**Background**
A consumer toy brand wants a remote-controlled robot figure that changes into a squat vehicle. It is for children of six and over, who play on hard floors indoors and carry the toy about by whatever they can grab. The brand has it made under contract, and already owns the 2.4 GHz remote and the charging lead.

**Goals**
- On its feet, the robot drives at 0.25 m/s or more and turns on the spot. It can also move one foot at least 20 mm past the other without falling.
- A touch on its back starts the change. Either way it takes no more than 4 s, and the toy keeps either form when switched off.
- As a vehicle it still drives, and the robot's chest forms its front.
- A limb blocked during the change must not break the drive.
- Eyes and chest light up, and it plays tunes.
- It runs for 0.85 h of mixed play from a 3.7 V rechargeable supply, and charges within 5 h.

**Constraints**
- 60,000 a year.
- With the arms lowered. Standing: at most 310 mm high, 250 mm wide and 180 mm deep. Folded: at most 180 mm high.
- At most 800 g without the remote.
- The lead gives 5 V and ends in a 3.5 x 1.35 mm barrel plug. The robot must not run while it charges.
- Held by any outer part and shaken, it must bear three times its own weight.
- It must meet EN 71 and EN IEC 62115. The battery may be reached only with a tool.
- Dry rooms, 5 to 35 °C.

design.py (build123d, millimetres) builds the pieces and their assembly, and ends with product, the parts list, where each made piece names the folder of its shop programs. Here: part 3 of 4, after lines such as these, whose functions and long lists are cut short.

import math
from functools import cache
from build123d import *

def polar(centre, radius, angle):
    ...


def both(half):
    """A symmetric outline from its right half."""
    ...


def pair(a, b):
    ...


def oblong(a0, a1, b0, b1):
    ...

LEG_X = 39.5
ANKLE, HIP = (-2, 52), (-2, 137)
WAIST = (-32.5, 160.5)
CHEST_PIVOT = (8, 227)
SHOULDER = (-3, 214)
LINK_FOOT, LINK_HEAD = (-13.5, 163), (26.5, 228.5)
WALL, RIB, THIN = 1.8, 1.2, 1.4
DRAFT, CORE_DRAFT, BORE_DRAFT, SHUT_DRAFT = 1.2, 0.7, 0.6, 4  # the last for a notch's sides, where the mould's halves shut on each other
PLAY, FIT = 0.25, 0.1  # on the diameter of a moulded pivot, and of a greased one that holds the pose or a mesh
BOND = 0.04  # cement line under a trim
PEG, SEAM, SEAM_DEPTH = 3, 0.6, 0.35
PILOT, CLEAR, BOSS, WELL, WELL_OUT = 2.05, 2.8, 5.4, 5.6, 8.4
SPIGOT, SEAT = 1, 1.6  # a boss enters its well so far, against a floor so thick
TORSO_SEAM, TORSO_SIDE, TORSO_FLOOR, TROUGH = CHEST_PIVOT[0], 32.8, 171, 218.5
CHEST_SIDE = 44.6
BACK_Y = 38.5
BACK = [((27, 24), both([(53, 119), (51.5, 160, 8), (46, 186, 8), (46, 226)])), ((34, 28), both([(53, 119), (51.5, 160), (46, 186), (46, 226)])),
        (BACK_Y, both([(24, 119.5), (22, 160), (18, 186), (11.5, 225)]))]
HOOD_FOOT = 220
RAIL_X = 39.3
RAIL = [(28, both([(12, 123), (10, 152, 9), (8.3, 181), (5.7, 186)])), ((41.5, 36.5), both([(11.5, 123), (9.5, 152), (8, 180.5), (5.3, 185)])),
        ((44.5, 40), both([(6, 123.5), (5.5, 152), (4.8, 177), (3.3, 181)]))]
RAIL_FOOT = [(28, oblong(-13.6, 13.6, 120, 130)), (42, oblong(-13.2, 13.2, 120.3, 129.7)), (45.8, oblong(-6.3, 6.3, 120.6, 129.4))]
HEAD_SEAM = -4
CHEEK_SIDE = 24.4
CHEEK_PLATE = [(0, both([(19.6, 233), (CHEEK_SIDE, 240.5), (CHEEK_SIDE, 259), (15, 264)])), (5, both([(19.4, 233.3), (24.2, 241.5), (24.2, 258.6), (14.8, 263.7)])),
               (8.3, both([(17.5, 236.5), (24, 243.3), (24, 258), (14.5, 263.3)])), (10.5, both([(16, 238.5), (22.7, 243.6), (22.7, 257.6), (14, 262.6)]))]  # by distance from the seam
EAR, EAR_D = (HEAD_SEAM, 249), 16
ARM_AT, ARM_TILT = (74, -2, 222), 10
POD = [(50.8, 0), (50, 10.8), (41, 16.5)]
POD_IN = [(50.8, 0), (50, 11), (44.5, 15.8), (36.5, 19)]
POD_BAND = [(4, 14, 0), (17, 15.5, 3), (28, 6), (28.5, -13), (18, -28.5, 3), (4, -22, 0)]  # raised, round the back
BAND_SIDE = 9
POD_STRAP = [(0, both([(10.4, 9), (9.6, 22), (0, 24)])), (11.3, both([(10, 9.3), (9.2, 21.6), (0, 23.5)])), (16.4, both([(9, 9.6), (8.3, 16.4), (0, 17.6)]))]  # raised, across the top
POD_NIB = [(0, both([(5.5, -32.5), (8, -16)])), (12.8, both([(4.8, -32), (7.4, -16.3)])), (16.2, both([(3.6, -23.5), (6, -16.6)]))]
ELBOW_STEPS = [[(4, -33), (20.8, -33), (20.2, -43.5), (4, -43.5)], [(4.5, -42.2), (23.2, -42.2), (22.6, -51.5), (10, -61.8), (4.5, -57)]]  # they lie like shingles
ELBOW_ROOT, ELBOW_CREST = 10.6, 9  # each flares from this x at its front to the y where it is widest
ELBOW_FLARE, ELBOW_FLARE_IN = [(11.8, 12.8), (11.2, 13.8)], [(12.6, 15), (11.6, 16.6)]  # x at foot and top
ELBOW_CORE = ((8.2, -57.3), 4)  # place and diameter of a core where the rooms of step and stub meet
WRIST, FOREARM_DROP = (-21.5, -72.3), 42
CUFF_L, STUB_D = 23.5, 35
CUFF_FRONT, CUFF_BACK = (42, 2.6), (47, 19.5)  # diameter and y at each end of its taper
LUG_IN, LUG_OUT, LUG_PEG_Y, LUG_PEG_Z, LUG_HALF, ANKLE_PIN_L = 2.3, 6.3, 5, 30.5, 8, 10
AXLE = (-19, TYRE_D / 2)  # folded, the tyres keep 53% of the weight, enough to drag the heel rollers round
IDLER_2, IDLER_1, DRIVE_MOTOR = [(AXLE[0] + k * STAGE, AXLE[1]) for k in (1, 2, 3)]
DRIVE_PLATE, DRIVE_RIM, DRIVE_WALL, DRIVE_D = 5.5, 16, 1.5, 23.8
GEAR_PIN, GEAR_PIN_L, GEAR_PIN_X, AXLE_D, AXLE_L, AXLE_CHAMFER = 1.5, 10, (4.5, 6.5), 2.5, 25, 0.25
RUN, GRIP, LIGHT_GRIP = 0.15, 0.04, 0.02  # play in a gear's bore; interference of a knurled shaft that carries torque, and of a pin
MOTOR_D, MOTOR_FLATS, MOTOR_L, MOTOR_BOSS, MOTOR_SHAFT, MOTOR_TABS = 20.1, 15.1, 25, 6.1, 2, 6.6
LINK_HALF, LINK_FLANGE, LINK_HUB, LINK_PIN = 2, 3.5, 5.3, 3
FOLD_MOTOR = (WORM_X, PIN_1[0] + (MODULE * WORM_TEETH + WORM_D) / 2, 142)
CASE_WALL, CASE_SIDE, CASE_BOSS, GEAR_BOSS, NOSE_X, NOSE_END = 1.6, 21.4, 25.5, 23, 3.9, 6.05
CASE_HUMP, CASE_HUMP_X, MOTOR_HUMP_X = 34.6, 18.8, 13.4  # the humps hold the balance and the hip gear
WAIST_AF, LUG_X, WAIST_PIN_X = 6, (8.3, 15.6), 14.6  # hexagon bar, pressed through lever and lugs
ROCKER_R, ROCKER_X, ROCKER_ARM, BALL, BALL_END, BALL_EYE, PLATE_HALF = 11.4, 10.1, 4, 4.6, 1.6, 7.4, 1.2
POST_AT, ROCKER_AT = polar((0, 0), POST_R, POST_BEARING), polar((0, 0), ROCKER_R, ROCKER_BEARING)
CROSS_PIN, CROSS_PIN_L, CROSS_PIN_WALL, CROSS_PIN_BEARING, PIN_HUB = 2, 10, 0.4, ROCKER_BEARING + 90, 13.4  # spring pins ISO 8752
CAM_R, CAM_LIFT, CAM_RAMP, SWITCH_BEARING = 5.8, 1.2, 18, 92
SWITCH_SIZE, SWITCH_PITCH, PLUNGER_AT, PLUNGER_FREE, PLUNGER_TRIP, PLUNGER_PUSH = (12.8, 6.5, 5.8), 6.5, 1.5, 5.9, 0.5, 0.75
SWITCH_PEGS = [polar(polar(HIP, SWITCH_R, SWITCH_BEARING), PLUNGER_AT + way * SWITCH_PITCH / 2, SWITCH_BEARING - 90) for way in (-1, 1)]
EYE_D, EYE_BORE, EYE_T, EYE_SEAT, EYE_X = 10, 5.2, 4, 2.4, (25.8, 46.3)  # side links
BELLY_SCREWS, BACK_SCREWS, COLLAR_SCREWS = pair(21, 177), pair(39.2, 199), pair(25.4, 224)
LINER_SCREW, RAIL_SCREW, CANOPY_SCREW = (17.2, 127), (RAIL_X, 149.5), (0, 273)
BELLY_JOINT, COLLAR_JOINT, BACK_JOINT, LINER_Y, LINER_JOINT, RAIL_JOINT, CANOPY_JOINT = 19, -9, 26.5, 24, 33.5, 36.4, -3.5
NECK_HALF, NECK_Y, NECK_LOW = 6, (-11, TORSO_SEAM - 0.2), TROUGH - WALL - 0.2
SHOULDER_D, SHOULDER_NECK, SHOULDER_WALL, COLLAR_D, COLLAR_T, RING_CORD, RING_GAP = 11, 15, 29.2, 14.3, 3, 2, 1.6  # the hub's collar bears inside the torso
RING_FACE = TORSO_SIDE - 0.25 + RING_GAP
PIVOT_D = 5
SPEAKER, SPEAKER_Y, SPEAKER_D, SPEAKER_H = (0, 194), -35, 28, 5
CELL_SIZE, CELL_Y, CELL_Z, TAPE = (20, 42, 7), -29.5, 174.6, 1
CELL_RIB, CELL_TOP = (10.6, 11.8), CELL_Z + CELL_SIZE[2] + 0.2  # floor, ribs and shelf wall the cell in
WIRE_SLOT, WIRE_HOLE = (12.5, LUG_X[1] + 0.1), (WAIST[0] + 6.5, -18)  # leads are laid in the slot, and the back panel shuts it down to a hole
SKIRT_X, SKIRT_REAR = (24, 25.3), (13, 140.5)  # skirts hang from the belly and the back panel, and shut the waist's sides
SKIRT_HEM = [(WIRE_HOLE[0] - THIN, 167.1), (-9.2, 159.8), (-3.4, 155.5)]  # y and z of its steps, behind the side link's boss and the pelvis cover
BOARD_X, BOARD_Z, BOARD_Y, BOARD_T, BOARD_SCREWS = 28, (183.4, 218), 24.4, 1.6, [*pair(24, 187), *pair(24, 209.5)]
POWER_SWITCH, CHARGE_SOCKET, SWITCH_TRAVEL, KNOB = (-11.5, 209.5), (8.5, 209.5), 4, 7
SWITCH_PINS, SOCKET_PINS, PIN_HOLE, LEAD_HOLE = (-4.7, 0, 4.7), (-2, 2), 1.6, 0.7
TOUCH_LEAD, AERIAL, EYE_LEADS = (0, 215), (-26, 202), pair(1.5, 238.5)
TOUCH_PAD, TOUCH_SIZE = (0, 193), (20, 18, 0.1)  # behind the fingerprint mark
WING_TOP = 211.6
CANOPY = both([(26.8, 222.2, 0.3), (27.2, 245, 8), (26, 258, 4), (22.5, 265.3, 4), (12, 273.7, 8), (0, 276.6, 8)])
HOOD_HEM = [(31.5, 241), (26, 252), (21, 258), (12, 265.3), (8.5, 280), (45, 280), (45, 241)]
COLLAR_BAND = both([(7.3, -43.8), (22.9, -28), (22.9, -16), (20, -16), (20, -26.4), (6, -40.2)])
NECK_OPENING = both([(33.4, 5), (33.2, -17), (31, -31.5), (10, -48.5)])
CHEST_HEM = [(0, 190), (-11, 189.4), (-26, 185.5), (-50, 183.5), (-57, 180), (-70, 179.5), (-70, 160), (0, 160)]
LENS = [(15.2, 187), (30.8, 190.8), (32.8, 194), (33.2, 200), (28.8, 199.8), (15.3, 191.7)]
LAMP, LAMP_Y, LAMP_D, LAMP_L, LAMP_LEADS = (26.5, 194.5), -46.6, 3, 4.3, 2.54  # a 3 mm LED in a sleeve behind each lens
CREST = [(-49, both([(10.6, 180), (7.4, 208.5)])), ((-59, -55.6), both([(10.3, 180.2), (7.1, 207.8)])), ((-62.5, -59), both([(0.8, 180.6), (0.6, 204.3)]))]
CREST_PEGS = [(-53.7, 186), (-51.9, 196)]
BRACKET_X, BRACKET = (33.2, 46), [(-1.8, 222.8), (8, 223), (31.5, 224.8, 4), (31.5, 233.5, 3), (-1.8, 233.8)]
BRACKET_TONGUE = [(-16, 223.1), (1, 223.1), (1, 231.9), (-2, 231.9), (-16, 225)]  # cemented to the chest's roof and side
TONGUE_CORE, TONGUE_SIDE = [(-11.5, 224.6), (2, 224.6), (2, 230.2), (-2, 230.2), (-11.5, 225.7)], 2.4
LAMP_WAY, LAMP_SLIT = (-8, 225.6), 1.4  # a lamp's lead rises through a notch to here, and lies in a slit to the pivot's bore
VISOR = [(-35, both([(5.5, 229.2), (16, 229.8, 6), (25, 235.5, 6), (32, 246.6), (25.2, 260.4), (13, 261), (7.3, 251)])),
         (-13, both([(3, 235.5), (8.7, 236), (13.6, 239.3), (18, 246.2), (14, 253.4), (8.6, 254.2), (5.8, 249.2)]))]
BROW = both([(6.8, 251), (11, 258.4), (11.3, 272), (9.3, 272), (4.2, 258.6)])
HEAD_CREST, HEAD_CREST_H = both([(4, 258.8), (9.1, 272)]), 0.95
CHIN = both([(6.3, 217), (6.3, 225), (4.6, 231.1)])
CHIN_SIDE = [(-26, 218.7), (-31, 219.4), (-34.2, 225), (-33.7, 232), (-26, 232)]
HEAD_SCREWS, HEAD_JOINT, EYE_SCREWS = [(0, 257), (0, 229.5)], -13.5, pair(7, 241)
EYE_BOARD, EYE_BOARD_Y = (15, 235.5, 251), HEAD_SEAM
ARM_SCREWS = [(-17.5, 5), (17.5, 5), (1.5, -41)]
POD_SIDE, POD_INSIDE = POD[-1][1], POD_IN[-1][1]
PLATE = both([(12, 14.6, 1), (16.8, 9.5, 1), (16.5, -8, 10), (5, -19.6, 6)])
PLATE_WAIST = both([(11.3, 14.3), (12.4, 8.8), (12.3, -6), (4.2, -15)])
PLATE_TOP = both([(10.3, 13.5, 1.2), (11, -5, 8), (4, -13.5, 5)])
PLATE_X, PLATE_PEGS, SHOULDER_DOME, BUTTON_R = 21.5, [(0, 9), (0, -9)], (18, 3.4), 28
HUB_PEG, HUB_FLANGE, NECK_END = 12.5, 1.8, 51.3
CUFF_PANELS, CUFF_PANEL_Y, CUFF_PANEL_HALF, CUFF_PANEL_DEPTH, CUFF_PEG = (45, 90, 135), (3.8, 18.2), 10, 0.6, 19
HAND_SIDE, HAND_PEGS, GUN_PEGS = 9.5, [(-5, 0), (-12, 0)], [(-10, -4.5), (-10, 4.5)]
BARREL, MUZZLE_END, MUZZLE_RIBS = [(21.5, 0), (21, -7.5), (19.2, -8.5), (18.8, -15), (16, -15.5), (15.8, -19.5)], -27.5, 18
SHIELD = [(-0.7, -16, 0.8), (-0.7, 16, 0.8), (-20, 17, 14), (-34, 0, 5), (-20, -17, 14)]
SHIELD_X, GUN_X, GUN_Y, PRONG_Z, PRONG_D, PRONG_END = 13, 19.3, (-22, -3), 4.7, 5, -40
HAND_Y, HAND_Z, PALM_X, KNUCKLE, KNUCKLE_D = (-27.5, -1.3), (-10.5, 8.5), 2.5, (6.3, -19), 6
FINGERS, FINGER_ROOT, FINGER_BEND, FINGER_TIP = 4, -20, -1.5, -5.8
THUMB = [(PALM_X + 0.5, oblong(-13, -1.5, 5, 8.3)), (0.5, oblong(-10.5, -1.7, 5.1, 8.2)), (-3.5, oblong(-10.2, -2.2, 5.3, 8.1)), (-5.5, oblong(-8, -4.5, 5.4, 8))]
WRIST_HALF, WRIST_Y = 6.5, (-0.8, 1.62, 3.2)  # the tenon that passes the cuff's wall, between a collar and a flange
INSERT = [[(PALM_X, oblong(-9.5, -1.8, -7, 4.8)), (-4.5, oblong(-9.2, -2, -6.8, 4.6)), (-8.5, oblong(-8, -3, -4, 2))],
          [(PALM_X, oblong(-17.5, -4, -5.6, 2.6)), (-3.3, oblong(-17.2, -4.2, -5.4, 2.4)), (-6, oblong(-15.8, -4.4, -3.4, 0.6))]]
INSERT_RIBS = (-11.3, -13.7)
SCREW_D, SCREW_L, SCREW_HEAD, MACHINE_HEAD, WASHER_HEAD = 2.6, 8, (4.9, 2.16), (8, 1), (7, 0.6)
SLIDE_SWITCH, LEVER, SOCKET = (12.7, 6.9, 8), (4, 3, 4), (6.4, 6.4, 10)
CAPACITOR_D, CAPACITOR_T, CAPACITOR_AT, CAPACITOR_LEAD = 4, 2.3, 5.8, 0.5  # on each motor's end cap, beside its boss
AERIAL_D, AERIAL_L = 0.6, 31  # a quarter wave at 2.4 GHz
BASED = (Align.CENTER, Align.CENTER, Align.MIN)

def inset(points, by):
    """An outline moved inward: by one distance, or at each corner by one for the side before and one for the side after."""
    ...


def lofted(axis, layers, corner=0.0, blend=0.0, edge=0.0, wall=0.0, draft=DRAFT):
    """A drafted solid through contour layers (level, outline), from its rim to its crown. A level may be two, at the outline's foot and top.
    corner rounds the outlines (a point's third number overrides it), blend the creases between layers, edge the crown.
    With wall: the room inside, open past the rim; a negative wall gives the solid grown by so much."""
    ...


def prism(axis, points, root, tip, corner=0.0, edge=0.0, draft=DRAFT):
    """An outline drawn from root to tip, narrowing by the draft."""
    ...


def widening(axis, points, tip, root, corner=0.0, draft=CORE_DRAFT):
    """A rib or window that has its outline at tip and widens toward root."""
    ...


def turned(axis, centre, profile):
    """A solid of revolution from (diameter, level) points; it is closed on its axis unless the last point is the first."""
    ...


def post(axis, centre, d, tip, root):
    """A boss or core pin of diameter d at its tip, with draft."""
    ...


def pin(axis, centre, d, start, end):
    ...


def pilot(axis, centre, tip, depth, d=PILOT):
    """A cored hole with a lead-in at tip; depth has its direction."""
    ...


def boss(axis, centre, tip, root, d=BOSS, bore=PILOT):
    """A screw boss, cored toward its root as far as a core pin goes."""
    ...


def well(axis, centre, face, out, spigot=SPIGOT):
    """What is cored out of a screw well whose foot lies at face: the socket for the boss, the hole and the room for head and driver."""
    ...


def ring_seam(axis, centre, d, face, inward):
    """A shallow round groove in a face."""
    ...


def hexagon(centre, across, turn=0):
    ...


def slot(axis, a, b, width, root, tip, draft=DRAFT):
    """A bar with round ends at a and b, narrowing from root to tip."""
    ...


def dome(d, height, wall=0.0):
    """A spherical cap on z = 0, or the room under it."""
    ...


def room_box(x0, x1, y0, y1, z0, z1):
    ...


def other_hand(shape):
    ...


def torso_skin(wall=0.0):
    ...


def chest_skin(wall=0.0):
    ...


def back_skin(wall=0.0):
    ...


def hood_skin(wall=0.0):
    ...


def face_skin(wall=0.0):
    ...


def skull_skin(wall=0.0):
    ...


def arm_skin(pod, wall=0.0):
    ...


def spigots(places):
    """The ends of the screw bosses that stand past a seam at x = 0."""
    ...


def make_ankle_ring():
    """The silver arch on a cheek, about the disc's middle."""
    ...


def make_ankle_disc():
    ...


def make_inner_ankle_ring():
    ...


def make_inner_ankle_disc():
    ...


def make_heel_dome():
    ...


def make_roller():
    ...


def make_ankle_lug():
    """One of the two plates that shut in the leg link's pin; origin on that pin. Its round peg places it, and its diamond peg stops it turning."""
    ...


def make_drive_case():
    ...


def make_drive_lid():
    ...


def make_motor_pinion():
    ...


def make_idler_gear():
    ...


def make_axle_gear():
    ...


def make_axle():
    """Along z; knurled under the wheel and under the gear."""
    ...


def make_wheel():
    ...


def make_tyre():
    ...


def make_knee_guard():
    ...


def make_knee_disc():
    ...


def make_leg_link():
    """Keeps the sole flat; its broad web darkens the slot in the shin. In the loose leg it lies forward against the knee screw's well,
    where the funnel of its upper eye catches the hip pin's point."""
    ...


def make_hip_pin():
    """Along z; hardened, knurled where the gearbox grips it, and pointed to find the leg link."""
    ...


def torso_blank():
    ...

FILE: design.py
def waist_socket(side):
    """The hexagon and the screw's counterbore in a waist lug."""
    key = prism("x", hexagon(WAIST, WAIST_AF - GRIP), side * (WAIST_PIN_X + 0.5), side * (LUG_X[0] - 1), draft=0)
    return key + pin("x", WAIST, MACHINE_HEAD[0] + 0.3, side * WAIST_PIN_X, side * 60)


def make_torso():
    with BuildPart() as torso:
        add(torso_blank())
        add([waist_socket(side) for side in (-1, 1)], mode=Mode.SUBTRACT)
    return torso.part


def make_collar_band():
    with BuildPart() as band:
        add(prism("z", COLLAR_BAND, 205, 232, draft=CORE_DRAFT))
        add(torso_skin(-1.3), mode=Mode.INTERSECT)
        add(torso_skin(-BOND), mode=Mode.SUBTRACT)
    return band.part


def make_back_panel():
    (y, z), rear = SHOULDER, BACK_Y + 1
    core = both([(25, TORSO_FLOOR), (TORSO_SIDE - 0.3, 187), (TORSO_SIDE - 0.3, HOOD_FOOT + 2)])
    inner = inset(both([(25, TORSO_FLOOR), (TORSO_SIDE - 0.3, 187), (TORSO_SIDE - 0.3, HOOD_FOOT)]), THIN)
    fittings = [widening("y", core, TORSO_SEAM, rear) - prism("y", inner, TORSO_SEAM - 1, rear + 1, draft=CORE_DRAFT)]
    fittings += [boss("y", at, BELLY_JOINT - SPIGOT, rear) for at in BELLY_SCREWS] + [boss("y", at, BOARD_Y + BOARD_T, rear) for at in BOARD_SCREWS]
    fittings += [post("y", at, WELL_OUT, BACK_JOINT, rear) for at in BACK_SCREWS] + [post("y", (side * LINER_SCREW[0], LINER_SCREW[1]), WELL_OUT, LINER_JOINT, rear) for side in (-1, 1)]
    fittings += [widening("y", oblong(-7, 7, CELL_TOP, CELL_TOP + RIB), -6, rear, draft=BORE_DRAFT)]
    fittings += [widening("y", oblong(side * (WIRE_SLOT[0] + 0.1), side * (WIRE_SLOT[1] - 0.1), TORSO_FLOOR, TORSO_FLOOR + 1.6), WIRE_HOLE[1], rear, draft=BORE_DRAFT) for side in (-1, 1)]
    fittings += [widening("y", oblong(side * (SKIRT_X[0] + 0.1), side * (SKIRT_X[1] - 0.1), SKIRT_REAR[1], TORSO_FLOOR + 1.2), TORSO_SEAM, rear, draft=BORE_DRAFT)
                 - widening("y", oblong(-30, 30, 130, SKIRT_HEM[-1][1]), SKIRT_REAR[0], 0) for side in (-1, 1)]
    with BuildPart() as panel:
        add(back_skin())
        add(back_skin(WALL), mode=Mode.SUBTRACT)
        with BuildPart():
            add(fittings)
            for side in (-1, 1):
                add(widening("y", oblong(side * (TORSO_SIDE - 0.45), side * (SHOULDER_WALL + 0.5), z - SHOULDER_D / 2 + 0.15, z + SHOULDER_D / 2 - 0.15), y + 2, rear, draft=BORE_DRAFT))
                add(pin("x", SHOULDER, SHOULDER_D + PLAY, side * 27, side * 35), mode=Mode.SUBTRACT)
            add(back_skin(WALL / 2) + room_box(-44, 44, -10, 26.3, 122, 223), mode=Mode.INTERSECT)
        add(prism("y", oblong(-60, 60, HOOD_FOOT - 0.05, 240), 0, rear, draft=CORE_DRAFT), mode=Mode.SUBTRACT)
        for side in (-1, 1):
            add([prism("y", oblong(side * (TORSO_SIDE - 0.35), side * 60, WING_TOP, 240), 0, rear, draft=CORE_DRAFT), prism("y", oblong(side * 40, side * 60, 205, 220), 20, 26.5),
                 well("y", (side * LINER_SCREW[0], LINER_SCREW[1]), LINER_JOINT, 42, 0), post("y", (side * RAIL_SCREW[0], RAIL_SCREW[1]), BOSS + 0.3, 28, 42)], mode=Mode.SUBTRACT)
        add([well("y", at, BACK_JOINT, 42, 0) for at in BACK_SCREWS], mode=Mode.SUBTRACT)
        add(widening("y", oblong(-MOTOR_HUMP_X - 0.6, MOTOR_HUMP_X + 0.6, 117, 121.6), 33.6, 20, draft=SHUT_DRAFT), mode=Mode.SUBTRACT)
        window = oblong(POWER_SWITCH[0] - (KNOB + SWITCH_TRAVEL) / 2 - 0.4, POWER_SWITCH[0] + (KNOB + SWITCH_TRAVEL) / 2 + 0.4, POWER_SWITCH[1] - KNOB / 2 - 0.4, POWER_SWITCH[1] + KNOB / 2 + 0.4)
        add([widening("y", window, 33.5, 42, 0.5), turned("y", CHARGE_SOCKET, [(4.6, 35), (4.6, BACK_Y - 0.7), (8, BACK_Y - 0.7), (9.6, BACK_Y + 0.2)])], mode=Mode.SUBTRACT)
    return panel.part


def make_wing_liner():
    """Closes a wing of the back panel from inside, and takes the rail's screw."""
    plate = [(14.3, 121.6), (50.5, 121.6), (49.2, 158), (46, 169), (27, 169), (27, 140), (14.3, 134)]
    with BuildPart() as liner:
        add(prism("y", plate, LINER_Y + 1.5 + WALL, LINER_Y + 1.5, 2))
        add([boss("y", LINER_SCREW, LINER_JOINT, LINER_Y + 2), boss("y", RAIL_SCREW, RAIL_JOINT + SPIGOT, LINER_Y + 2)])
        add([pilot("y", LINER_SCREW, LINER_JOINT, -7)], mode=Mode.SUBTRACT)
    return liner.part


def make_wing_liner_right():
    return mirror(make_wing_liner(), Plane.YZ)


def make_rail():
    bodies = lambda wall=0.0: [Pos(RAIL_X, 0, 0) * lofted("y", layers, 1.2, 1, 0, wall) for layers in (RAIL, RAIL_FOOT)]
    under = oblong(20, 60, 119, 226)
    with BuildPart() as rail:
        add(bodies())
        with BuildPart(mode=Mode.SUBTRACT):
            add(bodies(THIN))
            add(post("y", RAIL_SCREW, WELL_OUT, 25, 48), mode=Mode.SUBTRACT)
        add([back_skin(-BOND), lofted("y", [(20, under), (tuple(y + 0.4 for y in BACK[1][0]), under)])], mode=Mode.SUBTRACT)
        add([well("y", RAIL_SCREW, RAIL_JOINT, 48), post("y", RAIL_SCREW, WELL + 0.22, RAIL_JOINT, 30)], mode=Mode.SUBTRACT)
    return rail.part


def make_rail_right():
    return mirror(make_rail(), Plane.YZ)


def make_hood():
    """Its two bosses reach forward into the torso, beside the neck."""
    lug, boss_end = both([(2.6, CANOPY_SCREW[1] - 2.7, 2.4), (4.6, 279.5)]), TORSO_SEAM + 9
    section = both([(2.6, -2.55, 0.8), (2.45, 2.6, 2.3)])
    with BuildPart() as hood:
        add(hood_skin())
        with BuildPart(mode=Mode.SUBTRACT):
            add(hood_skin(WALL))
            add(widening("y", lug, CANOPY_JOINT - THIN, 20), mode=Mode.SUBTRACT)
        add(prism("y", oblong(-40, 40, 210, 232.3), -10, TORSO_SEAM, draft=CORE_DRAFT), mode=Mode.SUBTRACT)
        add([widening("y", [(x + a, z + b, r) for a, b, r in section], COLLAR_JOINT - SPIGOT, 31.8, draft=BORE_DRAFT) for x, z in COLLAR_SCREWS])
        add(widening("y", CANOPY, CANOPY_JOINT, 42, 1, BORE_DRAFT) - room_box(-40, 40, -10, boss_end, 210, 228), mode=Mode.SUBTRACT)
        with BuildSketch(Plane.YZ):
            Polygon(*HOOD_HEM, align=None)
        extrude(amount=40, both=True, mode=Mode.SUBTRACT)
        add([pilot("y", at, COLLAR_JOINT - SPIGOT, 14) for at in COLLAR_SCREWS] + [post("y", (x, z + 0.3), 2, 5.5, boss_end + 1) for x, z in COLLAR_SCREWS], mode=Mode.SUBTRACT)
        add([pin("y", CANOPY_SCREW, CLEAR, -10, 0), *(pin("x", CHEST_PIVOT, PIVOT_D + PLAY, side * 29.3, side * 35) for side in (-1, 1))], mode=Mode.SUBTRACT)
    return hood.part


def make_canopy():
    """Slides into the hood from behind: its skirt lines the frame, and its boss takes the top screw."""
    skirt = lambda less, front: prism("y", inset(CANOPY, less), front, 42, 1, draft=0.8)
    with BuildPart() as canopy:
        add(hood_skin(0.2) & skirt(0.1, CANOPY_JOINT))
        with BuildPart(mode=Mode.SUBTRACT):
            add(hood_skin(0.2 + THIN) & skirt(0.1 + RIB, CANOPY_JOINT - 1))
            add(post("y", CANOPY_SCREW, BOSS - 0.1, CANOPY_JOINT - 2, 24), mode=Mode.SUBTRACT)
        with BuildSketch(Plane.YZ):
            Polygon((-9, 215), (24, 215), (23.8, 228.5), (8.6, 229), (8.4, 234), (5, 257), (-9, 271), align=None)
        extrude(amount=30, both=True, mode=Mode.SUBTRACT)
        add(pilot("y", CANOPY_SCREW, CANOPY_JOINT, 15, PILOT + 0.15), mode=Mode.SUBTRACT)
    return canopy.part


def lens_window(side, more=0.0):
    return widening("y", inset([(side * x, z) for x, z in LENS], -more), -57, -45, 0.6)


def make_chest():
    with BuildPart() as chest:
        add(chest_skin())
        add(chest_skin(WALL), mode=Mode.SUBTRACT)
        with BuildSketch(Plane.YZ):
            Polygon(*CHEST_HEM, align=None)
            Polygon((0, 180), (0, 222.7), (-8, 222.5), (-11, 219), (-11, 180), align=None)
        extrude(amount=50, both=True, mode=Mode.SUBTRACT)
        add(prism("z", NECK_OPENING, 240, 203, 2, draft=0), mode=Mode.SUBTRACT)
        add([lens_window(side) for side in (-1, 1)] + [pin("y", (0, z), PEG + 0.1, -50, -62) for _, z in CREST_PEGS], mode=Mode.SUBTRACT)
    return chest.part


def make_chest_lens():
    with BuildPart() as lens:
        add(chest_skin(0.3) & lens_window(1, -0.1))
        add(chest_skin(WALL + BOND) & prism("y", inset(LENS, -1.5), -44, -60, 1))
        add(chest_skin(WALL + THIN), mode=Mode.SUBTRACT)
        add(post("y", LAMP, LAMP_D + 2.4, LAMP_Y, LAMP_Y - LAMP_L))
        add(post("y", LAMP, LAMP_D + BOND, LAMP_Y - LAMP_L, LAMP_Y + 0.1), mode=Mode.SUBTRACT)
    return lens.part


def make_chest_lens_right():
    return mirror(make_chest_lens(), Plane.YZ)


def make_chest_crest():
    with BuildPart() as crest:
        add(lofted("y", CREST))
        add([lofted("y", CREST, wall=1.6), chest_skin(-BOND), room_box(-20, 20, -40, -50.5, 170, 220)], mode=Mode.SUBTRACT)
        add([post("y", (0, z), PEG - 0.1, y, y - 6.8) for y, z in CREST_PEGS])
    return crest.part


def make_bracket():
    """Carries the chest on its pivot, and takes the side link."""
    inner, outer = BRACKET_X
    side, (y, z) = CHEST_SIDE - WALL, LAMP_WAY
    body = lambda wall=0.0: lofted("x", [(inner, BRACKET), (outer, BRACKET)], 0.8, 0, 0.6, wall)
    with BuildPart() as bracket:
        add([body(), prism("x", BRACKET_TONGUE, inner, side, draft=BORE_DRAFT)])
        with BuildPart(mode=Mode.SUBTRACT):
            add([body(THIN), prism("x", TONGUE_CORE, inner - 1, side - TONGUE_SIDE, 0.3, draft=CORE_DRAFT)])
            add([post("x", CHEST_PIVOT, PIVOT_D + 1.6, inner - 2, outer), post("x", LINK_HEAD, BOSS, outer - 7, outer)], mode=Mode.SUBTRACT)
        add(chest_skin() - chest_skin(WALL + BOND), mode=Mode.SUBTRACT)
        add([turned("x", CHEST_PIVOT, [(PIVOT_D - 0.7, 29.5), (PIVOT_D - 0.08, 29.8), (PIVOT_D, inner + 1)]), post("x", LINK_HEAD, EYE_BORE - 0.08, EYE_X[1] + EYE_SEAT + 0.2, outer - 1)])
        add([pilot("x", LINK_HEAD, EYE_X[1] + EYE_SEAT + 0.2, -10.5), post("x", CHEST_PIVOT, 2.4, outer - WALL, 29), slot("x", LAMP_WAY, CHEST_PIVOT, LAMP_SLIT + 0.2, 29, inner + 3.5, CORE_DRAFT)], mode=Mode.SUBTRACT)
        add(widening("x", oblong(y - LAMP_SLIT - 1, y + 0.4, 222, z - 0.6), inner + 3.5, inner - 1), mode=Mode.SUBTRACT)
        add(ring_seam("x", CHEST_PIVOT, 6, outer, -1), mode=Mode.SUBTRACT)
    return bracket.part


def make_bracket_right():
    return mirror(make_bracket(), Plane.YZ)


def make_switch_knob():
    """Along y from the top of the switch's body; its flange can't pass the back panel's window."""
    with BuildPart() as knob:
        add(prism("y", oblong(-KNOB / 2, KNOB / 2, -KNOB / 2, KNOB / 2), 0.3, 6, 0.6, 0.4))
        add(prism("y", oblong(-KNOB / 2 - 0.3, KNOB / 2 + 0.3, -KNOB / 2 - 1.4, KNOB / 2 + 1.4), 0.3, 0.3 + RIB, 0.6))
        add(prism("y", inset(oblong(-2, 2, -1.5, 1.5), GRIP / 2), 0, 4, draft=0), mode=Mode.SUBTRACT)
    return knob.part


def board(half, low, high, holes, pins=()):
    """A bare board lying flat, with x across and y up the robot."""
    with BuildPart() as plate:
        with BuildSketch():
            with Locations((0, (low + high) / 2)):
                RectangleRounded(2 * half, high - low, 1.5)
            with Locations(*holes):
                Circle(CLEAR / 2, mode=Mode.SUBTRACT)
            for at, d in pins:
                with Locations(at):
                    Circle(d / 2, mode=Mode.SUBTRACT)
        extrude(amount=BOARD_T)
    return plate.part


def make_main_board():
    """Its parts face the back, so its x runs against the robot's."""
    rows = ((POWER_SWITCH, SWITCH_PINS, PIN_HOLE), (CHARGE_SOCKET, SOCKET_PINS, PIN_HOLE), (AERIAL, [0], LEAD_HOLE))
    return board(BOARD_X, *BOARD_Z, BOARD_SCREWS, [((x - at[0], at[1]), d) for at, row, d in rows for x in row])


def make_eye_board():
    return board(*EYE_BOARD, EYE_SCREWS)


def helmet_half(skin, way):
    """Outside and room of a half of the helmet, with its cheek plates, crest and half of the neck."""
    end, wall = NECK_Y[way > 0], WALL - 0.2
    neck = both([(NECK_HALF + 2.5, NECK_LOW - 1.6), (NECK_HALF + 2.5, NECK_LOW - 0.3), (NECK_HALF, NECK_LOW - 0.3), (NECK_HALF, TROUGH + 0.2), (NECK_HALF + 1, TROUGH + 0.2), (NECK_HALF + 1, 227)])
    cheeks = lambda less=0.0: lofted("y", [(HEAD_SEAM + way * depth, outline) for depth, outline in CHEEK_PLATE], 0.6, 1.5, 0, less)
    with BuildPart() as shell:
        add([skin(), cheeks(), skin(-HEAD_CREST_H) & prism("y", HEAD_CREST, HEAD_SEAM, HEAD_SEAM + way * 35), prism("y", neck, HEAD_SEAM, end, draft=BORE_DRAFT)])
    with BuildPart() as room:
        add([skin(wall), cheeks(wall), prism("y", oblong(wall - NECK_HALF, NECK_HALF - wall, NECK_LOW - 3, 228), HEAD_SEAM - way, end - way * wall)])
    return shell.part, room.part, [pin("x", EAR, 5.1, side * 18, side * 26) for side in (-1, 1)]


def visor_window(less=0.0):
    """The visor's seat flares toward the front."""
    return lofted("y", [(level - less, outline) for level, outline in VISOR], 0.3, draft=0)


def make_helmet_front():
    skin, room, ways = helmet_half(face_skin, -1)
    with BuildPart() as helmet:
        add(skin)
        with BuildPart(mode=Mode.SUBTRACT):
            add(room)
            add([boss("y", at, HEAD_JOINT + SPIGOT, -36) for at in HEAD_SCREWS], mode=Mode.SUBTRACT)
        add([*ways, visor_window()], mode=Mode.SUBTRACT)
    return helmet.part


def make_helmet_back():
    skin, room, ways = helmet_half(skull_skin, 1)
    with BuildPart() as helmet:
        add(skin)
        with BuildPart(mode=Mode.SUBTRACT):
            add(room)
            add([post("y", at, WELL_OUT, HEAD_JOINT, 20) for at in HEAD_SCREWS] + [boss("y", at, EYE_BOARD_Y, 20) for at in EYE_SCREWS], mode=Mode.SUBTRACT)
        add([post("y", at, WELL_OUT, HEAD_JOINT, HEAD_SEAM) for at in HEAD_SCREWS])
        add([*ways, *(well("y", at, HEAD_JOINT, 20) for at in HEAD_SCREWS)], mode=Mode.SUBTRACT)
    return helmet.part


def make_visor():
    with BuildPart() as visor:
        add(face_skin(0.3) & visor_window(2 * BOND))
        add(face_skin(WALL), mode=Mode.SUBTRACT)
    return visor.part


def make_brow():
    with BuildPart() as brow:
        add(face_skin(-THIN) & prism("y", BROW, -15, -38, draft=CORE_DRAFT))
        add(face_skin(-BOND), mode=Mode.SUBTRACT)
    return brow.part


def make_chin():
    with BuildPart() as chin:
        add(prism("y", CHIN, -27, -38, draft=CORE_DRAFT))
        with BuildSketch(Plane.YZ):
            Polygon(*CHIN_SIDE, align=None)
        extrude(amount=10, both=True, mode=Mode.INTERSECT)
        add(face_skin(-BOND), mode=Mode.SUBTRACT)
    return chin.part


def make_ear():
    with BuildPart() as ear:
        add(turned("x", (0, 0), [(2.2, 25), (2.4, 22), (4.4, 22), (4.93, 22.3), (5, CHEEK_SIDE + BOND), (EAR_D, CHEEK_SIDE + BOND), (EAR_D - 0.2, 25.3), (EAR_D - 4, 26), (6, 26.1), (5.2, 26.5)]))
    return ear.part


def arm_place(side=1):
    return Pos(side * ARM_AT[0], *ARM_AT[1:]) * Rot(0, -side * ARM_TILT, 0)


def forearm_place():
    return Pos(0, *WRIST) * Rot(FOREARM_DROP, 0, 0)


def hub_middle():
    """Where the shoulder's axis passes the pod's inner wall, in the arm's (y, z)."""
    tilt = math.radians(ARM_TILT)
    return SHOULDER[0] - ARM_AT[1], (SHOULDER[1] - ARM_AT[2] + (POD_INSIDE - WALL - HUB_FLANGE / 2) * math.sin(tilt)) / math.cos(tilt)


def halved(solid, past=0.0):
    return solid & room_box(-past, 60, -120, 120, -120, 120)


def elbow_step(outline, flare, wall=0.0):
    crest = [(y, z) if y > ELBOW_CREST else (ELBOW_CREST - 1, z) for y, z in inset(outline, 0.8)]
    return lofted("x", [(0, outline), (ELBOW_ROOT, outline), (flare, crest)], 0.5, 0.5, 0, wall)


def arm_shell(pod, flares):
    """Outside and room of a half of the arm on the +x side of its seam, with the stub that the cuff grips."""
    stub = [(STUB_D - 8, CUFF_L - 9.8), (STUB_D + 3.5, CUFF_L - 8.8), (STUB_D + 3.5, CUFF_L - 7.1), (STUB_D, CUFF_L - 6.7), (STUB_D, CUFF_L + 2.5), (STUB_D - 4, CUFF_L + 6.5),
            (STUB_D - 13, CUFF_L + 10), (3, CUFF_L + 10.8)]
    hollow = [(STUB_D - 2 * WALL, CUFF_L - 11), (STUB_D - 2 * WALL, CUFF_L + 2), (STUB_D - 6.6, CUFF_L + 5.2), (STUB_D - 14, CUFF_L + 8.3), (3, CUFF_L + 9)]
    band = [(0, POD_BAND), (BAND_SIDE - 1, inset(POD_BAND, 0.4)), (BAND_SIDE, inset(POD_BAND, 2))]
    raised = lambda wall=0.0: [lofted("x", band, 12, 0, 0, wall), lofted("x", POD_STRAP, 0.8, 1.2, 0, wall), lofted("x", POD_NIB, 1, 1, 0, wall),
                               *(elbow_step(outline, flare, wall) for outline, flare in zip(ELBOW_STEPS, flares))]
    with BuildPart() as shell:
        add(arm_skin(pod))
        add(raised())
        add(halved(forearm_place() * turned("y", (0, 0), stub)))
    with BuildPart() as room:
        add(arm_skin(pod, WALL))
        add(raised(WALL + 0.1))
        add(halved(forearm_place() * turned("y", (0, 0), hollow), 1.2))
        add(post("x", *ELBOW_CORE, 7.5, -2))
    return shell.part, room.part, forearm_place() * pin("x", (CUFF_PEG, 0), PEG + 0.1, 12, 22)


def hub_pegs():
    y, z = hub_middle()
    return [(y + way * HUB_PEG, z) for way in (-1, 1)]


def make_arm_outer():
    skin, room, key = arm_shell(POD, ELBOW_FLARE)
    flange = HUB_FLANGE + WALL - POD_INSIDE + 0.05
    with BuildPart() as arm:
        add(skin)
        with BuildPart(mode=Mode.SUBTRACT):
            add(room)
            add([boss("x", at, -SPIGOT, 20) for at in ARM_SCREWS] + [post("x", at, BOSS, flange, 20) for at in hub_pegs()], mode=Mode.SUBTRACT)
        add(spigots(ARM_SCREWS) + [post("x", at, BOSS, flange, 20) & room_box(-20, 0, -30, 30, -30, 30) for at in hub_pegs()])
        add([key, *(pilot("x", at, flange, 29, PEG + 0.2) for at in hub_pegs()), *(pin("x", at, PEG + 0.1, POD_SIDE - 3, POD_SIDE + 1) for at in PLATE_PEGS)], mode=Mode.SUBTRACT)
    return arm.part


def make_arm_inner():
    """For the right arm; the shoulder hub passes through its neck."""
    skin, room, key = arm_shell(POD_IN, ELBOW_FLARE_IN)
    on_axis = lambda profile: other_hand(arm_place().inverse() * turned("x", SHOULDER, profile))
    neck = (arm_place().inverse() * Pos(NECK_END + 1, *SHOULDER)).position
    with BuildPart() as arm:
        add(skin)
        add(on_axis([(31, NECK_END + 8), (27, NECK_END + 4), (SHOULDER_NECK + 3.4, NECK_END)]))
        with BuildPart(mode=Mode.SUBTRACT):
            add([room, Pos(0, 0, -1.5) * on_axis([(25, NECK_END + 9), (21, NECK_END + 4.6), (SHOULDER_NECK + 0.5, NECK_END + 2)])])
            add([post("x", at, WELL_OUT, -2, 22) for at in ARM_SCREWS], mode=Mode.SUBTRACT)
        add([key, post("x", (neck.Y, neck.Z + 0.25), SHOULDER_NECK + 0.7, 27, 17), *(well("x", at, 0, 24) for at in ARM_SCREWS)], mode=Mode.SUBTRACT)
        add([turned("x", at, [(PEG - 0.7, POD_INSIDE - 5.3), (PEG - 0.05, POD_INSIDE - 4.8), (PEG, POD_INSIDE - 1)]) for at in hub_pegs()])
    return arm.part


def make_arm_outer_right():
    return mirror(make_arm_outer(), Plane.YZ)


def make_arm_inner_left():
    return mirror(make_arm_inner(), Plane.YZ)


def shoulder_hub_blank():
    here, floor = Pos(0, -SHOULDER[0], -SHOULDER[1]) * arm_place(), WALL - POD_INSIDE + 0.02
    outline, end = both([(7, -10), (HUB_PEG + 3, -3), (HUB_PEG + 3, 3), (7, 10)]), SHOULDER_WALL - COLLAR_T
    with BuildPart() as hub:
        add(prism("x", outline, 54, 64, 2) & (here * room_box(floor, floor + HUB_FLANGE, -30, 30, -30, 30)))
        add(post("x", (0, 0), COLLAR_D, end, 62) - here * room_box(floor + 1, 0, -30, 30, -30, 30))
        add(turned("x", (0, 0), [(5.2, end - 0.1), (5.5, RING_FACE + 1), (9.4, RING_FACE + 4), (10.2, 64)]), mode=Mode.SUBTRACT)
        add([pin("x", at, PEG + 0.4, 50, 66) for at in pair(HUB_PEG, 0)], mode=Mode.SUBTRACT)
    return hub.part


def shoulder_groove():
    """Takes the torso's wall and the friction ring, which it keeps squeezed."""
    return turned("x", (0, 0), [(SHOULDER_D, SHOULDER_WALL), (SHOULDER_D, RING_FACE - 0.4), (SHOULDER_D + 0.8, RING_FACE), (80, RING_FACE), (80, SHOULDER_WALL), (SHOULDER_D, SHOULDER_WALL)])


def make_shoulder_hub():
    """About the shoulder's axis, with x from the robot's middle; its flange leans with the arm."""
    with BuildPart() as hub:
        add(shoulder_hub_blank())
        add(shoulder_groove(), mode=Mode.SUBTRACT)
    return hub.part

def make_shoulder_plate():
    tiers = lambda wall=0.0: [lofted("x", [(POD_SIDE + BOND, PLATE), (POD_SIDE + 0.8, PLATE), (POD_SIDE + 2.8, PLATE_WAIST)], wall=wall),
                              lofted("x", [(POD_SIDE + 1, PLATE_TOP), (PLATE_X, inset(PLATE_TOP, 0.8))], wall=wall)]
    with BuildPart() as plate:
        add(tiers())
        add(lofted("x", [(POD_SIDE, inset(PLATE_TOP, 0.6)), (PLATE_X, inset(PLATE_TOP, 0.9))], wall=THIN), mode=Mode.SUBTRACT)
        add([post("x", at, PEG - 0.1, POD_SIDE - 2.3, PLATE_X - 0.5) for at in PLATE_PEGS])
        add(pin("x", (0, 0), PEG + 0.1, POD_SIDE, 25), mode=Mode.SUBTRACT)
    return plate.part


def make_shoulder_dome():
    d, height = SHOULDER_DOME
    with BuildPart() as cap:
        with BuildSketch(Plane.XZ) as section:
            with Locations((0, height - BUTTON_R)):
                Circle(BUTTON_R)
            Polygon((0, 0), (d / 2, 0), (d / 2 - 0.2, d / 2), (0, d / 2), align=None, mode=Mode.INTERSECT)
            fillet(section.vertices().sort_by(Axis.X)[-2], 2)
        revolve(axis=Axis.Z)
        add(dome(d, height, THIN), mode=Mode.SUBTRACT)
        add(turned("z", (0, 0), [(PEG - 0.6, -2.3), (PEG, -2), (PEG + 0.02, 0), (PEG + 0.2, height - 0.8)]))
    return cap.part


def cuff_shell():
    """Outside and room of half a cuff on the +x side of its seam, with its sunk panels."""
    (narrow, start), (wide, end), (front, back) = CUFF_FRONT, CUFF_BACK, CUFF_PANEL_Y
    outside = [(3, -1.2), (narrow - 7.5, 0.2), CUFF_FRONT, CUFF_BACK, (wide - 6.5, CUFF_L - 0.1), (3, CUFF_L + 1.4)]
    inside = [(3, 0.6), (narrow - 8.6, 2), (narrow - 3.6, start + 1), (wide - 4, end - 0.6), (wide - 7.8, CUFF_L - 2), (STUB_D + 0.1, CUFF_L - 1.6), (STUB_D + 0.1, CUFF_L + 2)]
    sunk = lambda y: (narrow + (wide - narrow) * (y - start) / (end - start)) / 2 - CUFF_PANEL_DEPTH
    floor = turned("y", (0, 0), [(2 * sunk(y), y) for y in (start, end)])
    panel = lambda middle: [(y, sunk(y) * math.cos(math.radians(middle + way * CUFF_PANEL_HALF))) for y, way in ((front, 1), (back, 1), (back, -1), (front, -1))]
    with BuildPart() as shell:
        add(halved(turned("y", (0, 0), outside)))
        add([widening("x", panel(middle), -1, 30) - floor for middle in CUFF_PANELS], mode=Mode.SUBTRACT)
        # The two panels on the seam are flats without side walls, which the mould couldn't leave
        add([widening("x", [(front, side * sunk(front)), (back, side * sunk(back)), (back, side * 30), (front, side * 30)], -1, 8) for side in (-1, 1)], mode=Mode.SUBTRACT)
    with BuildPart() as room:
        add(halved(turned("y", (0, 0), inside), 1))
        add(post("x", (CUFF_PEG, 0), PEG - 0.1, STUB_D / 2 - 3, 26), mode=Mode.SUBTRACT)
    return shell.part, room.part


def cuff_half(hand=(), hollow=()):
    skin, room = cuff_shell()
    with BuildPart() as cuff:
        add([skin, *hand])
        add([room, *hollow], mode=Mode.SUBTRACT)
    return cuff.part


def barrel_half(outer):
    """Half the right cuff with half of its barrel; the outer one has a pad with holes for the shield's pegs."""
    hand = halved(turned("y", (0, 0), [(BARREL[0][0], 1), *BARREL[1:], (2, BARREL[-1][1] - 0.2)]))
    step, end = BARREL[-2][1], BARREL[-1][1]
    hollow = halved(turned("y", (0, 0), [(16.4, 3), (15.4, step + 2), (12.6, step + 1), (12.4, end + 1.7), (3, end + 1.5)]), 1.1)
    pad = [room_box(HAND_SIDE, 20, -40, -0.6, -20, 20), *(pin("x", at, PEG + 0.1, 4, 15) for at in HAND_PEGS)]
    return cuff_half([hand], [hollow, *pad * outer])


def make_left_cuff_outer():
    """The hand's tenon slides into its notch, and the inner half shuts it in."""
    return cuff_half(hollow=[widening("x", oblong(-3, 3, -WRIST_HALF - 0.05, WRIST_HALF + 0.05), HAND_SIDE - 1.95, -1)])


def make_left_cuff_inner():
    return other_hand(cuff_half())


def make_left_hand():
    (front, back), (low, top), parting = HAND_Y, HAND_Z, KNUCKLE[0]
    whole, pitch = oblong(front, back, low, top), (top - low - 0.4) / FINGERS
    fist = oblong(front, FINGER_ROOT, low, top)
    curl = [(PALM_X + 0.5, inset(fist, 0.2)), (FINGER_BEND, inset(fist, 0.3)), (FINGER_TIP, oblong(front + 3.2, FINGER_ROOT - 0.5, low + 0.5, top - 0.5))]
    tenon = oblong(back - 0.1, WRIST_Y[1] + 0.5, -WRIST_HALF, WRIST_HALF)
    collar, flange = (oblong(*ends, -WRIST_HALF - more, WRIST_HALF + more) for ends, more in (((back - 0.4, WRIST_Y[0]), 0.8), (WRIST_Y[1:], 2)))
    with BuildPart() as hand:
        add([lofted("x", [(parting, inset(whole, 0.1)), (HAND_SIDE, oblong(front + 2.5, back - 0.2, low + 0.2, top - 0.2))], 1), prism("x", whole, parting, PALM_X, 1)])
        add([lofted("x", curl, 1, 1.5, 0.6), lofted("x", THUMB, 1, 4)])
        add([prism("x", outline, parting, end, draft=CORE_DRAFT) for outline, far in ((tenon, HAND_SIDE - 2), (collar, HAND_SIDE - 0.5), (flange, HAND_SIDE - 0.5)) for end in (0.05, far)])
        add(turned("z", KNUCKLE, [(KNUCKLE_D, top - 1), (KNUCKLE_D, top + 1), (KNUCKLE_D - 1.2, top + 1.6), (KNUCKLE_D - 2.6, top + 1.7), (KNUCKLE_D - 3.2, top + 2.2), (1, top + 2.5)]))
        add([widening("x", oblong(front - 2, FINGER_ROOT + 2, z - 0.3, z + 0.3), FINGER_BEND - 0.3, FINGER_TIP - 1, draft=3) for z in (low + 0.2 + k * pitch for k in range(1, FINGERS))], mode=Mode.SUBTRACT)
        with BuildPart(mode=Mode.SUBTRACT):
            add(prism("x", oblong(front + 3.6, back - THIN, low + THIN, top - THIN), HAND_SIDE + 1, PALM_X + THIN, 1))
            add(prism("x", oblong(front + 4, FINGER_ROOT - THIN - 0.2, low + THIN + 0.5, top - THIN - 0.5), PALM_X + 2, FINGER_BEND + THIN))
            add([post("x", at, BOSS, HAND_SIDE + 2, PALM_X) for at in HAND_PEGS], mode=Mode.SUBTRACT)
        add(prism("x", oblong(WRIST_Y[0] + 0.6, WRIST_Y[2] - THIN, THIN - WRIST_HALF, WRIST_HALF - THIN), -1, HAND_SIDE - 2 - THIN), mode=Mode.SUBTRACT)
        add([post("x", at, PEG - 0.08, PALM_X - 1, HAND_SIDE + 1) for at in HAND_PEGS], mode=Mode.SUBTRACT)
    return hand.part


def make_right_cuff_outer():
    return other_hand(barrel_half(True))


def make_right_cuff_inner():
    return barrel_half(False)


def make_muzzle():
    start, seat = BARREL[-2][1] - BOND, BARREL[-2][0] + PLAY
    rib = lofted("y", [(start, oblong(5, 11.2, -1.1, 1.1)), (start - 5, oblong(5, 11, -1, 1)), (MUZZLE_END + 1.6, oblong(5, 9.2, -0.7, 0.7))])
    with BuildPart() as muzzle:
        add(turned("y", (0, 0), [(18.8, start), (18.6, start - 5), (15.5, MUZZLE_END + 1.5), (14.5, MUZZLE_END)]))
        add([rib.rotate(Axis.Y, 360 * (k + 0.5) / MUZZLE_RIBS) for k in range(MUZZLE_RIBS)])
        add(turned("y", (0, 0), [(seat, start), (seat - 0.2, BARREL[-1][1] - 0.3), (12.6, MUZZLE_END + WALL)]), mode=Mode.SUBTRACT)
        add([widening("y", oblong(HAND_SIDE, 20, -20, 20), start + 1, -40), ring_seam("y", (0, 0), 11, MUZZLE_END, 1)], mode=Mode.SUBTRACT)
    return muzzle.part


def make_hand_insert():
    """The green, ribbed piece in the left hand; its peg shares a hole with the shield's."""
    blocks = lambda wall=0.0: [lofted("x", [(x - BOND, outline) for x, outline in layers], 0.8, 0.8, 0, wall) for layers in INSERT]
    with BuildPart() as insert:
        add(blocks())
        add(blocks(THIN), mode=Mode.SUBTRACT)
        add([widening("x", oblong(y - 0.4, y + 0.4, -12, 12), -5.4, -8, draft=10) for y in INSERT_RIBS], mode=Mode.SUBTRACT)
        add([post("x", HAND_PEGS[0], PEG - 0.2, PALM_X + 2.5, -7.5), widening("x", oblong(HAND_PEGS[0][0], HAND_Y[1] - 1.4, -1, 1), PALM_X - 0.5, -4.5)])
        add(blocks()[0] & room_box(-10, INSERT[1][-1][0] + THIN + 0.3, -20, 0, -10, 10))
    return insert.part


def make_shield():
    with BuildPart() as shield:
        add(lofted("x", [(HAND_SIDE + BOND, SHIELD), (SHIELD_X - 1.2, SHIELD), (SHIELD_X, inset(SHIELD, 1.5))]))
        add([post("x", at, PEG - 0.08, HAND_SIDE - 2.5, HAND_SIDE + 1) for at in HAND_PEGS])
        add([post("x", at, PEG + 0.02, 8, 15) for at in GUN_PEGS], mode=Mode.SUBTRACT)
    return shield.part


def make_gun():
    """The block with two prongs on the back of each hand; the prongs are grooved from inside."""
    front, back = GUN_Y
    outline, foot = [(back, -9, 6), (back, 9, 6), (front, 9, 1), (front, -9, 1)], SHIELD_X + BOND
    crown = [(GUN_X, outline), (GUN_X + 2.8, inset(outline, 1.8))]
    prong = [(PRONG_D - 1.4, front + 2), (PRONG_D + 0.4, front - 0.2), (PRONG_D + 0.4, front - 3), (PRONG_D - 0.6, front - 3.4), (PRONG_D - 0.6, PRONG_END + 3),
             (PRONG_D, PRONG_END + 2.7), (PRONG_D, PRONG_END + 0.7), (PRONG_D - 1.2, PRONG_END)]
    with BuildPart() as gun:
        add([lofted("x", crown, 1), prism("x", outline, GUN_X, foot, 1, draft=CORE_DRAFT)])
        for z in (-PRONG_Z, PRONG_Z):
            add(turned("y", (GUN_X, z), prong))
            add([slot("x", (front - 3, z), (PRONG_END + 2.2, z), 1.8, GUN_X - 4, GUN_X - 0.2), *(post("x", (y, z), 1.8, GUN_X + 1.6, GUN_X + 4) for y in (front - 5.5, front - 9, front - 12.5))], mode=Mode.SUBTRACT)
        add(lofted("x", [(foot, outline), *crown], 1, wall=THIN), mode=Mode.SUBTRACT)
        add([post("x", at, PEG - 0.1, HAND_SIDE + 0.8, GUN_X + 2) for at in GUN_PEGS])
    return gun.part


def screw(d, length, head, point, washer=None):
    """A screw with a cross recess; point is the diameter and length of its tip."""
    rim = [(washer[0], 0), washer, (head[0], washer[1])] if washer else [(head[0], 0)]
    with BuildPart() as part:
        add(turned("z", (0, 0), [(point[0], -length), (d, point[1] - length), (d, 0), *rim, (head[0], min(1.2, head[1] - 0.2)), (3.3, head[1])]))
        with Locations((0, 0, head[1] - 1.2)):
            Box(2.6, 0.6, 2, align=BASED, mode=Mode.SUBTRACT)
            Box(0.6, 2.6, 2, align=BASED, mode=Mode.SUBTRACT)
    return part.part


def make_tapping_screw():
    return screw(SCREW_D, SCREW_L, SCREW_HEAD, (0.5, 2.08))


def make_washer_screw():
    return screw(SCREW_D, SCREW_L, SCREW_HEAD, (0.5, 2.08), WASHER_HEAD)


def make_shaft_screw():
    return screw(3, SCREW_L, MACHINE_HEAD, (2.3, 0.36))


def make_dowel(d, length):
    with BuildPart() as dowel:
        Cylinder(d / 2, length, align=BASED)
        chamfer(dowel.edges().filter_by(GeomType.CIRCLE), d / 10)
    return dowel.part


def make_cross_pin():
    """Its slot faces -y."""
    with BuildPart() as tube:
        Cylinder(CROSS_PIN / 2, CROSS_PIN_L)
        chamfer(tube.edges().filter_by(GeomType.CIRCLE), 0.2)
        Cylinder(CROSS_PIN / 2 - CROSS_PIN_WALL, CROSS_PIN_L, mode=Mode.SUBTRACT)
        with Locations((0, -CROSS_PIN / 2)):
            Box(0.24, CROSS_PIN, CROSS_PIN_L, mode=Mode.SUBTRACT)
    return tube.part


def make_friction_ring():
    with BuildPart() as ring:
        Torus((SHOULDER_D + RING_CORD) / 2, RING_CORD / 2)
    return ring.part


def make_motor():
    """Size 130: the can's front on z = 0, flats toward y."""
    with BuildPart() as motor:
        for less, top, length in ((0, 0, MOTOR_L - 5), (1, 5 - MOTOR_L, 5)):
            with BuildSketch(Plane.XY.offset(top)):
                Circle((MOTOR_D - less) / 2)
                Rectangle(MOTOR_D + 1, MOTOR_FLATS - less, mode=Mode.INTERSECT)
            extrude(amount=-length)
        fillet(motor.faces().sort_by(Axis.Z)[-1].edges(), 0.9)
        Cylinder(MOTOR_BOSS / 2, 1.6, align=BASED)
        Cylinder(MOTOR_SHAFT / 2 + 0.02, 5.2, mode=Mode.SUBTRACT)
        with Locations((0, 0, -MOTOR_L - 1.5)):
            Cylinder(MOTOR_BOSS / 2, 1.5, align=BASED)
        with Locations(*[(side * MOTOR_TABS, 0, -MOTOR_L - 3) for side in (-1, 1)]):
            Box(0.4, 2, 3, align=BASED)
    return motor.part


def make_motor_shaft():
    with BuildPart() as shaft:
        with Locations((0, 0, -2.5)):
            Cylinder(MOTOR_SHAFT / 2, 11.5, align=BASED)
        chamfer(shaft.edges().group_by(Axis.Z)[-1], 0.2)
    return shaft.part


def make_motor_capacitor():
    """In the motor's frame; its leads are soldered across the tabs, and quench the brushes' sparks."""
    back = -MOTOR_L - CAPACITOR_T
    level = back + CAPACITOR_LEAD
    with BuildPart() as capacitor:
        with Locations((0, CAPACITOR_AT, back)):
            Cylinder(CAPACITOR_D / 2, CAPACITOR_T, align=BASED)
        fillet(capacitor.edges().filter_by(GeomType.CIRCLE), 0.2)
        with BuildLine() as way:
            FilletPolyline((1, CAPACITOR_AT - 0.8, level), (MOTOR_TABS - 1.6, 0.5, level), (MOTOR_TABS - 0.2, 0.5, level), radius=1)
        with BuildSketch(Plane(way.line @ 0, z_dir=way.line % 0)):
            Circle(CAPACITOR_LEAD / 2)
        mirror(sweep(), Plane.YZ)
    return capacitor.part


def make_end_switch():
    """Origin between its holes, the plunger toward +y."""
    length, height, thick = SWITCH_SIZE
    with BuildPart() as case:
        with Locations((0, height / 2 - 1.5)):
            Box(length, height, thick, align=BASED)
        chamfer(case.edges().filter_by(Axis.Z), 0.4)
        with Locations(*pair(SWITCH_PITCH / 2, 0)):
            Cylinder(1, thick, align=BASED, mode=Mode.SUBTRACT)
        add(pin("y", (-PLUNGER_AT, thick / 2), 1.7, 2.8, 5.2), mode=Mode.SUBTRACT)
        with Locations(*[(x, -3.25, thick / 2) for x in (-5.08, 0, 5.08)]):
            Box(0.5, 3.5, 1.2)
    return case.part


def make_plunger():
    with BuildPart() as plunger:
        add(pin("y", (-PLUNGER_AT, SWITCH_SIZE[2] / 2), 1.6, PLUNGER_FREE - 2.1, PLUNGER_FREE))
        fillet(plunger.edges().group_by(Axis.Y)[-1], 0.3)
    return plunger.part


def make_power_switch():
    with BuildPart() as body:
        Box(*SLIDE_SWITCH, align=BASED)
        with Locations((0, 0, SLIDE_SWITCH[2])):
            Box(LEVER[0] + SWITCH_TRAVEL + 0.2, LEVER[1] + 0.2, 2, mode=Mode.SUBTRACT)
        with Locations(*[(x, 0, -1.2) for x in SWITCH_PINS]):
            Box(1.2, 0.4, 4)
    return body.part


def make_switch_lever():
    with BuildPart() as lever:
        with Locations((-SWITCH_TRAVEL / 2, 0, SLIDE_SWITCH[2] - 0.95)):
            Box(*LEVER[:2], LEVER[2] + 0.95, align=BASED)
    return lever.part


def make_charge_socket():
    """Takes a 3.5 x 1.35 barrel plug."""
    with BuildPart() as socket:
        Box(*SOCKET, align=BASED)
        add(pin("z", (0, 0), 3.8, 1.5, SOCKET[2]) - pin("z", (0, 0), 1.3, 0, SOCKET[2] - 1), mode=Mode.SUBTRACT)
        with Locations(*[(x, 0, -1.2) for x in SOCKET_PINS]):
            Box(0.4, 1.2, 4)
    return socket.part


def make_speaker():
    """The rim on z = 0, sounding toward +z."""
    with BuildPart() as speaker:
        add(turned("z", (0, 0), [(0, -1.1), (9.7, -1.8), (SPEAKER_D - 4, -0.4), (SPEAKER_D - 4, 0), (SPEAKER_D, 0), (SPEAKER_D, -1.1), (23.4, -1.1), (22.8, -3.1), (13.5, -3.1), (13.5, -SPEAKER_H)]))
        with Locations((0, -8.9, -3.4)):
            Box(5, 3.6, 0.6)
    return speaker.part


def make_cell():
    """On z = 0, its protection board and leads toward +y."""
    width, length, thick = CELL_SIZE
    with BuildPart() as cell:
        Box(width, length - 4, thick, align=(Align.CENTER, Align.MIN, Align.MIN))
        fillet(cell.edges().filter_by(Axis.Y), 0.3 * thick)
        with Locations((0, length - 2, thick / 2)):
            Box(width - 1.5, 4, 0.8 * thick)
    return cell.part


def make_cell_tape():
    with BuildPart() as tape:
        with Locations((0, CELL_SIZE[1] / 2 - 2)):
            Box(CELL_SIZE[0] - 5, 30, TAPE, align=(Align.CENTER, Align.CENTER, Align.MAX))
    return tape.part


def make_lamp():
    """A 3 mm LED, its flange on z = 0."""
    with BuildPart() as lamp:
        with Locations((0, 0, 1)):
            Cylinder(LAMP_D / 2, 4.16, align=BASED)
        fillet(lamp.edges().group_by(Axis.Z)[-1], LAMP_D / 2 - 0.01)
        Cylinder(LAMP_D / 2 + 0.4, 1, align=BASED)
        with Locations(*[(side * LAMP_LEADS / 2, 0, -2) for side in (-1, 1)]):
            Box(0.5, 0.5, 4)
    return lamp.part


def make_aerial():
    with BuildPart() as wire:
        Cylinder(AERIAL_D / 2, AERIAL_L, align=BASED)
    return wire.part


def make_touch_foil():
    with BuildPart() as foil:
        Box(*TOUCH_SIZE, align=BASED)
    return foil.part


def aimed(at, way):
    """Lays a piece's z along a way."""
    return Plane(at, z_dir=way).location


def facing(side, at=(0, 0), x=0.0):
    """Turns a piece that is built toward +x to face a side, on an axis across the robot."""
    return Pos(x, *at) * Rot(0, 0, 90 - 90 * side)


def rolled(side):
    return Rot(0, 90 - 90 * side, 0)


def drive_place(side):
    """One drive serves both feet: the right one lies upside down."""
    return Pos(side * LEG_X, 0, AXLE[1]) * rolled(side) * Pos(0, 0, -AXLE[1])


def switch_place(layer):
    """The step switch (layer 0) lies on the left gearbox half's wall, and the standing switch on it."""
    middle = [(a + b) / 2 for a, b in zip(*SWITCH_PEGS)]
    return Plane((CASE_SIDE - CASE_WALL - layer * SWITCH_SIZE[2], *middle), x_dir=(0, *polar((0, 0), 1, SWITCH_BEARING - 90)), z_dir=(-1, 0, 0)).location


if __name__ == "__main__":
    SIDES = (1, -1)  # left, right
    X, Y, Z = Vector(1, 0, 0), Vector(0, 1, 0), Vector(0, 0, 1)
    SUNK = SPIGOT + SEAT
    left, right = (Pos(side * LEG_X, 0, 0) for side in SIDES)
    cuffs = {side: arm_place(side) * forearm_place() for side in SIDES}
    foot_motor = Plane((DRIVE_PLATE, *DRIVE_MOTOR), x_dir=Y, z_dir=X).location
    fold_motor = Pos(FOLD_MOTOR) * Rot(0, 0, 90)
    cell_place = Pos(0, CELL_Y, CELL_Z) * Rot(-DRAFT, 0, 0)
    rocker_place = Pos(0, *HIP) * Pos(ROCKER_X, *ROCKER_AT)
    across_shaft = Vector(0, *polar((0, 0), 1, CROSS_PIN_BEARING))
    on_board = lambda at, up=0.0: Plane((at[0], BOARD_Y + up, at[1]), x_dir=-X, z_dir=Y).location
    tapper, washer_screw, shaft_screw = make_tapping_screw(), make_washer_screw(), make_shaft_screw()
    motor, motor_shaft, idler, lug, link, plunger = make_motor(), make_motor_shaft(), make_idler_gear(), make_ankle_lug(), make_leg_link(), make_plunger()
    ring, disc, inner_ring, inner_disc, heel_dome, roller = make_ankle_ring(), make_ankle_disc(), make_inner_ankle_ring(), make_inner_ankle_disc(), make_heel_dome(), make_roller()
    case, lid, pinion, axle_gear, axle, wheel, tyre = make_drive_case(), make_drive_lid(), make_motor_pinion(), make_axle_gear(), make_axle(), make_wheel(), make_tyre()
    guard, knee_disc, end_switch, ear, hub, lamp = make_knee_guard(), make_knee_disc(), make_end_switch(), make_ear(), make_shoulder_hub(), make_lamp()
    plate, shoulder_dome, shield, gun, friction_ring = make_shoulder_plate(), make_shoulder_dome(), make_shield(), make_gun(), make_friction_ring()
    idler_pin, roller_pin, ankle_pin, hip_pin = make_dowel(GEAR_PIN, GEAR_PIN_L), make_dowel(2, 14), make_dowel(LINK_PIN, ANKLE_PIN_L), make_hip_pin()
    cross_pin, capacitor = make_cross_pin(), make_motor_capacitor()
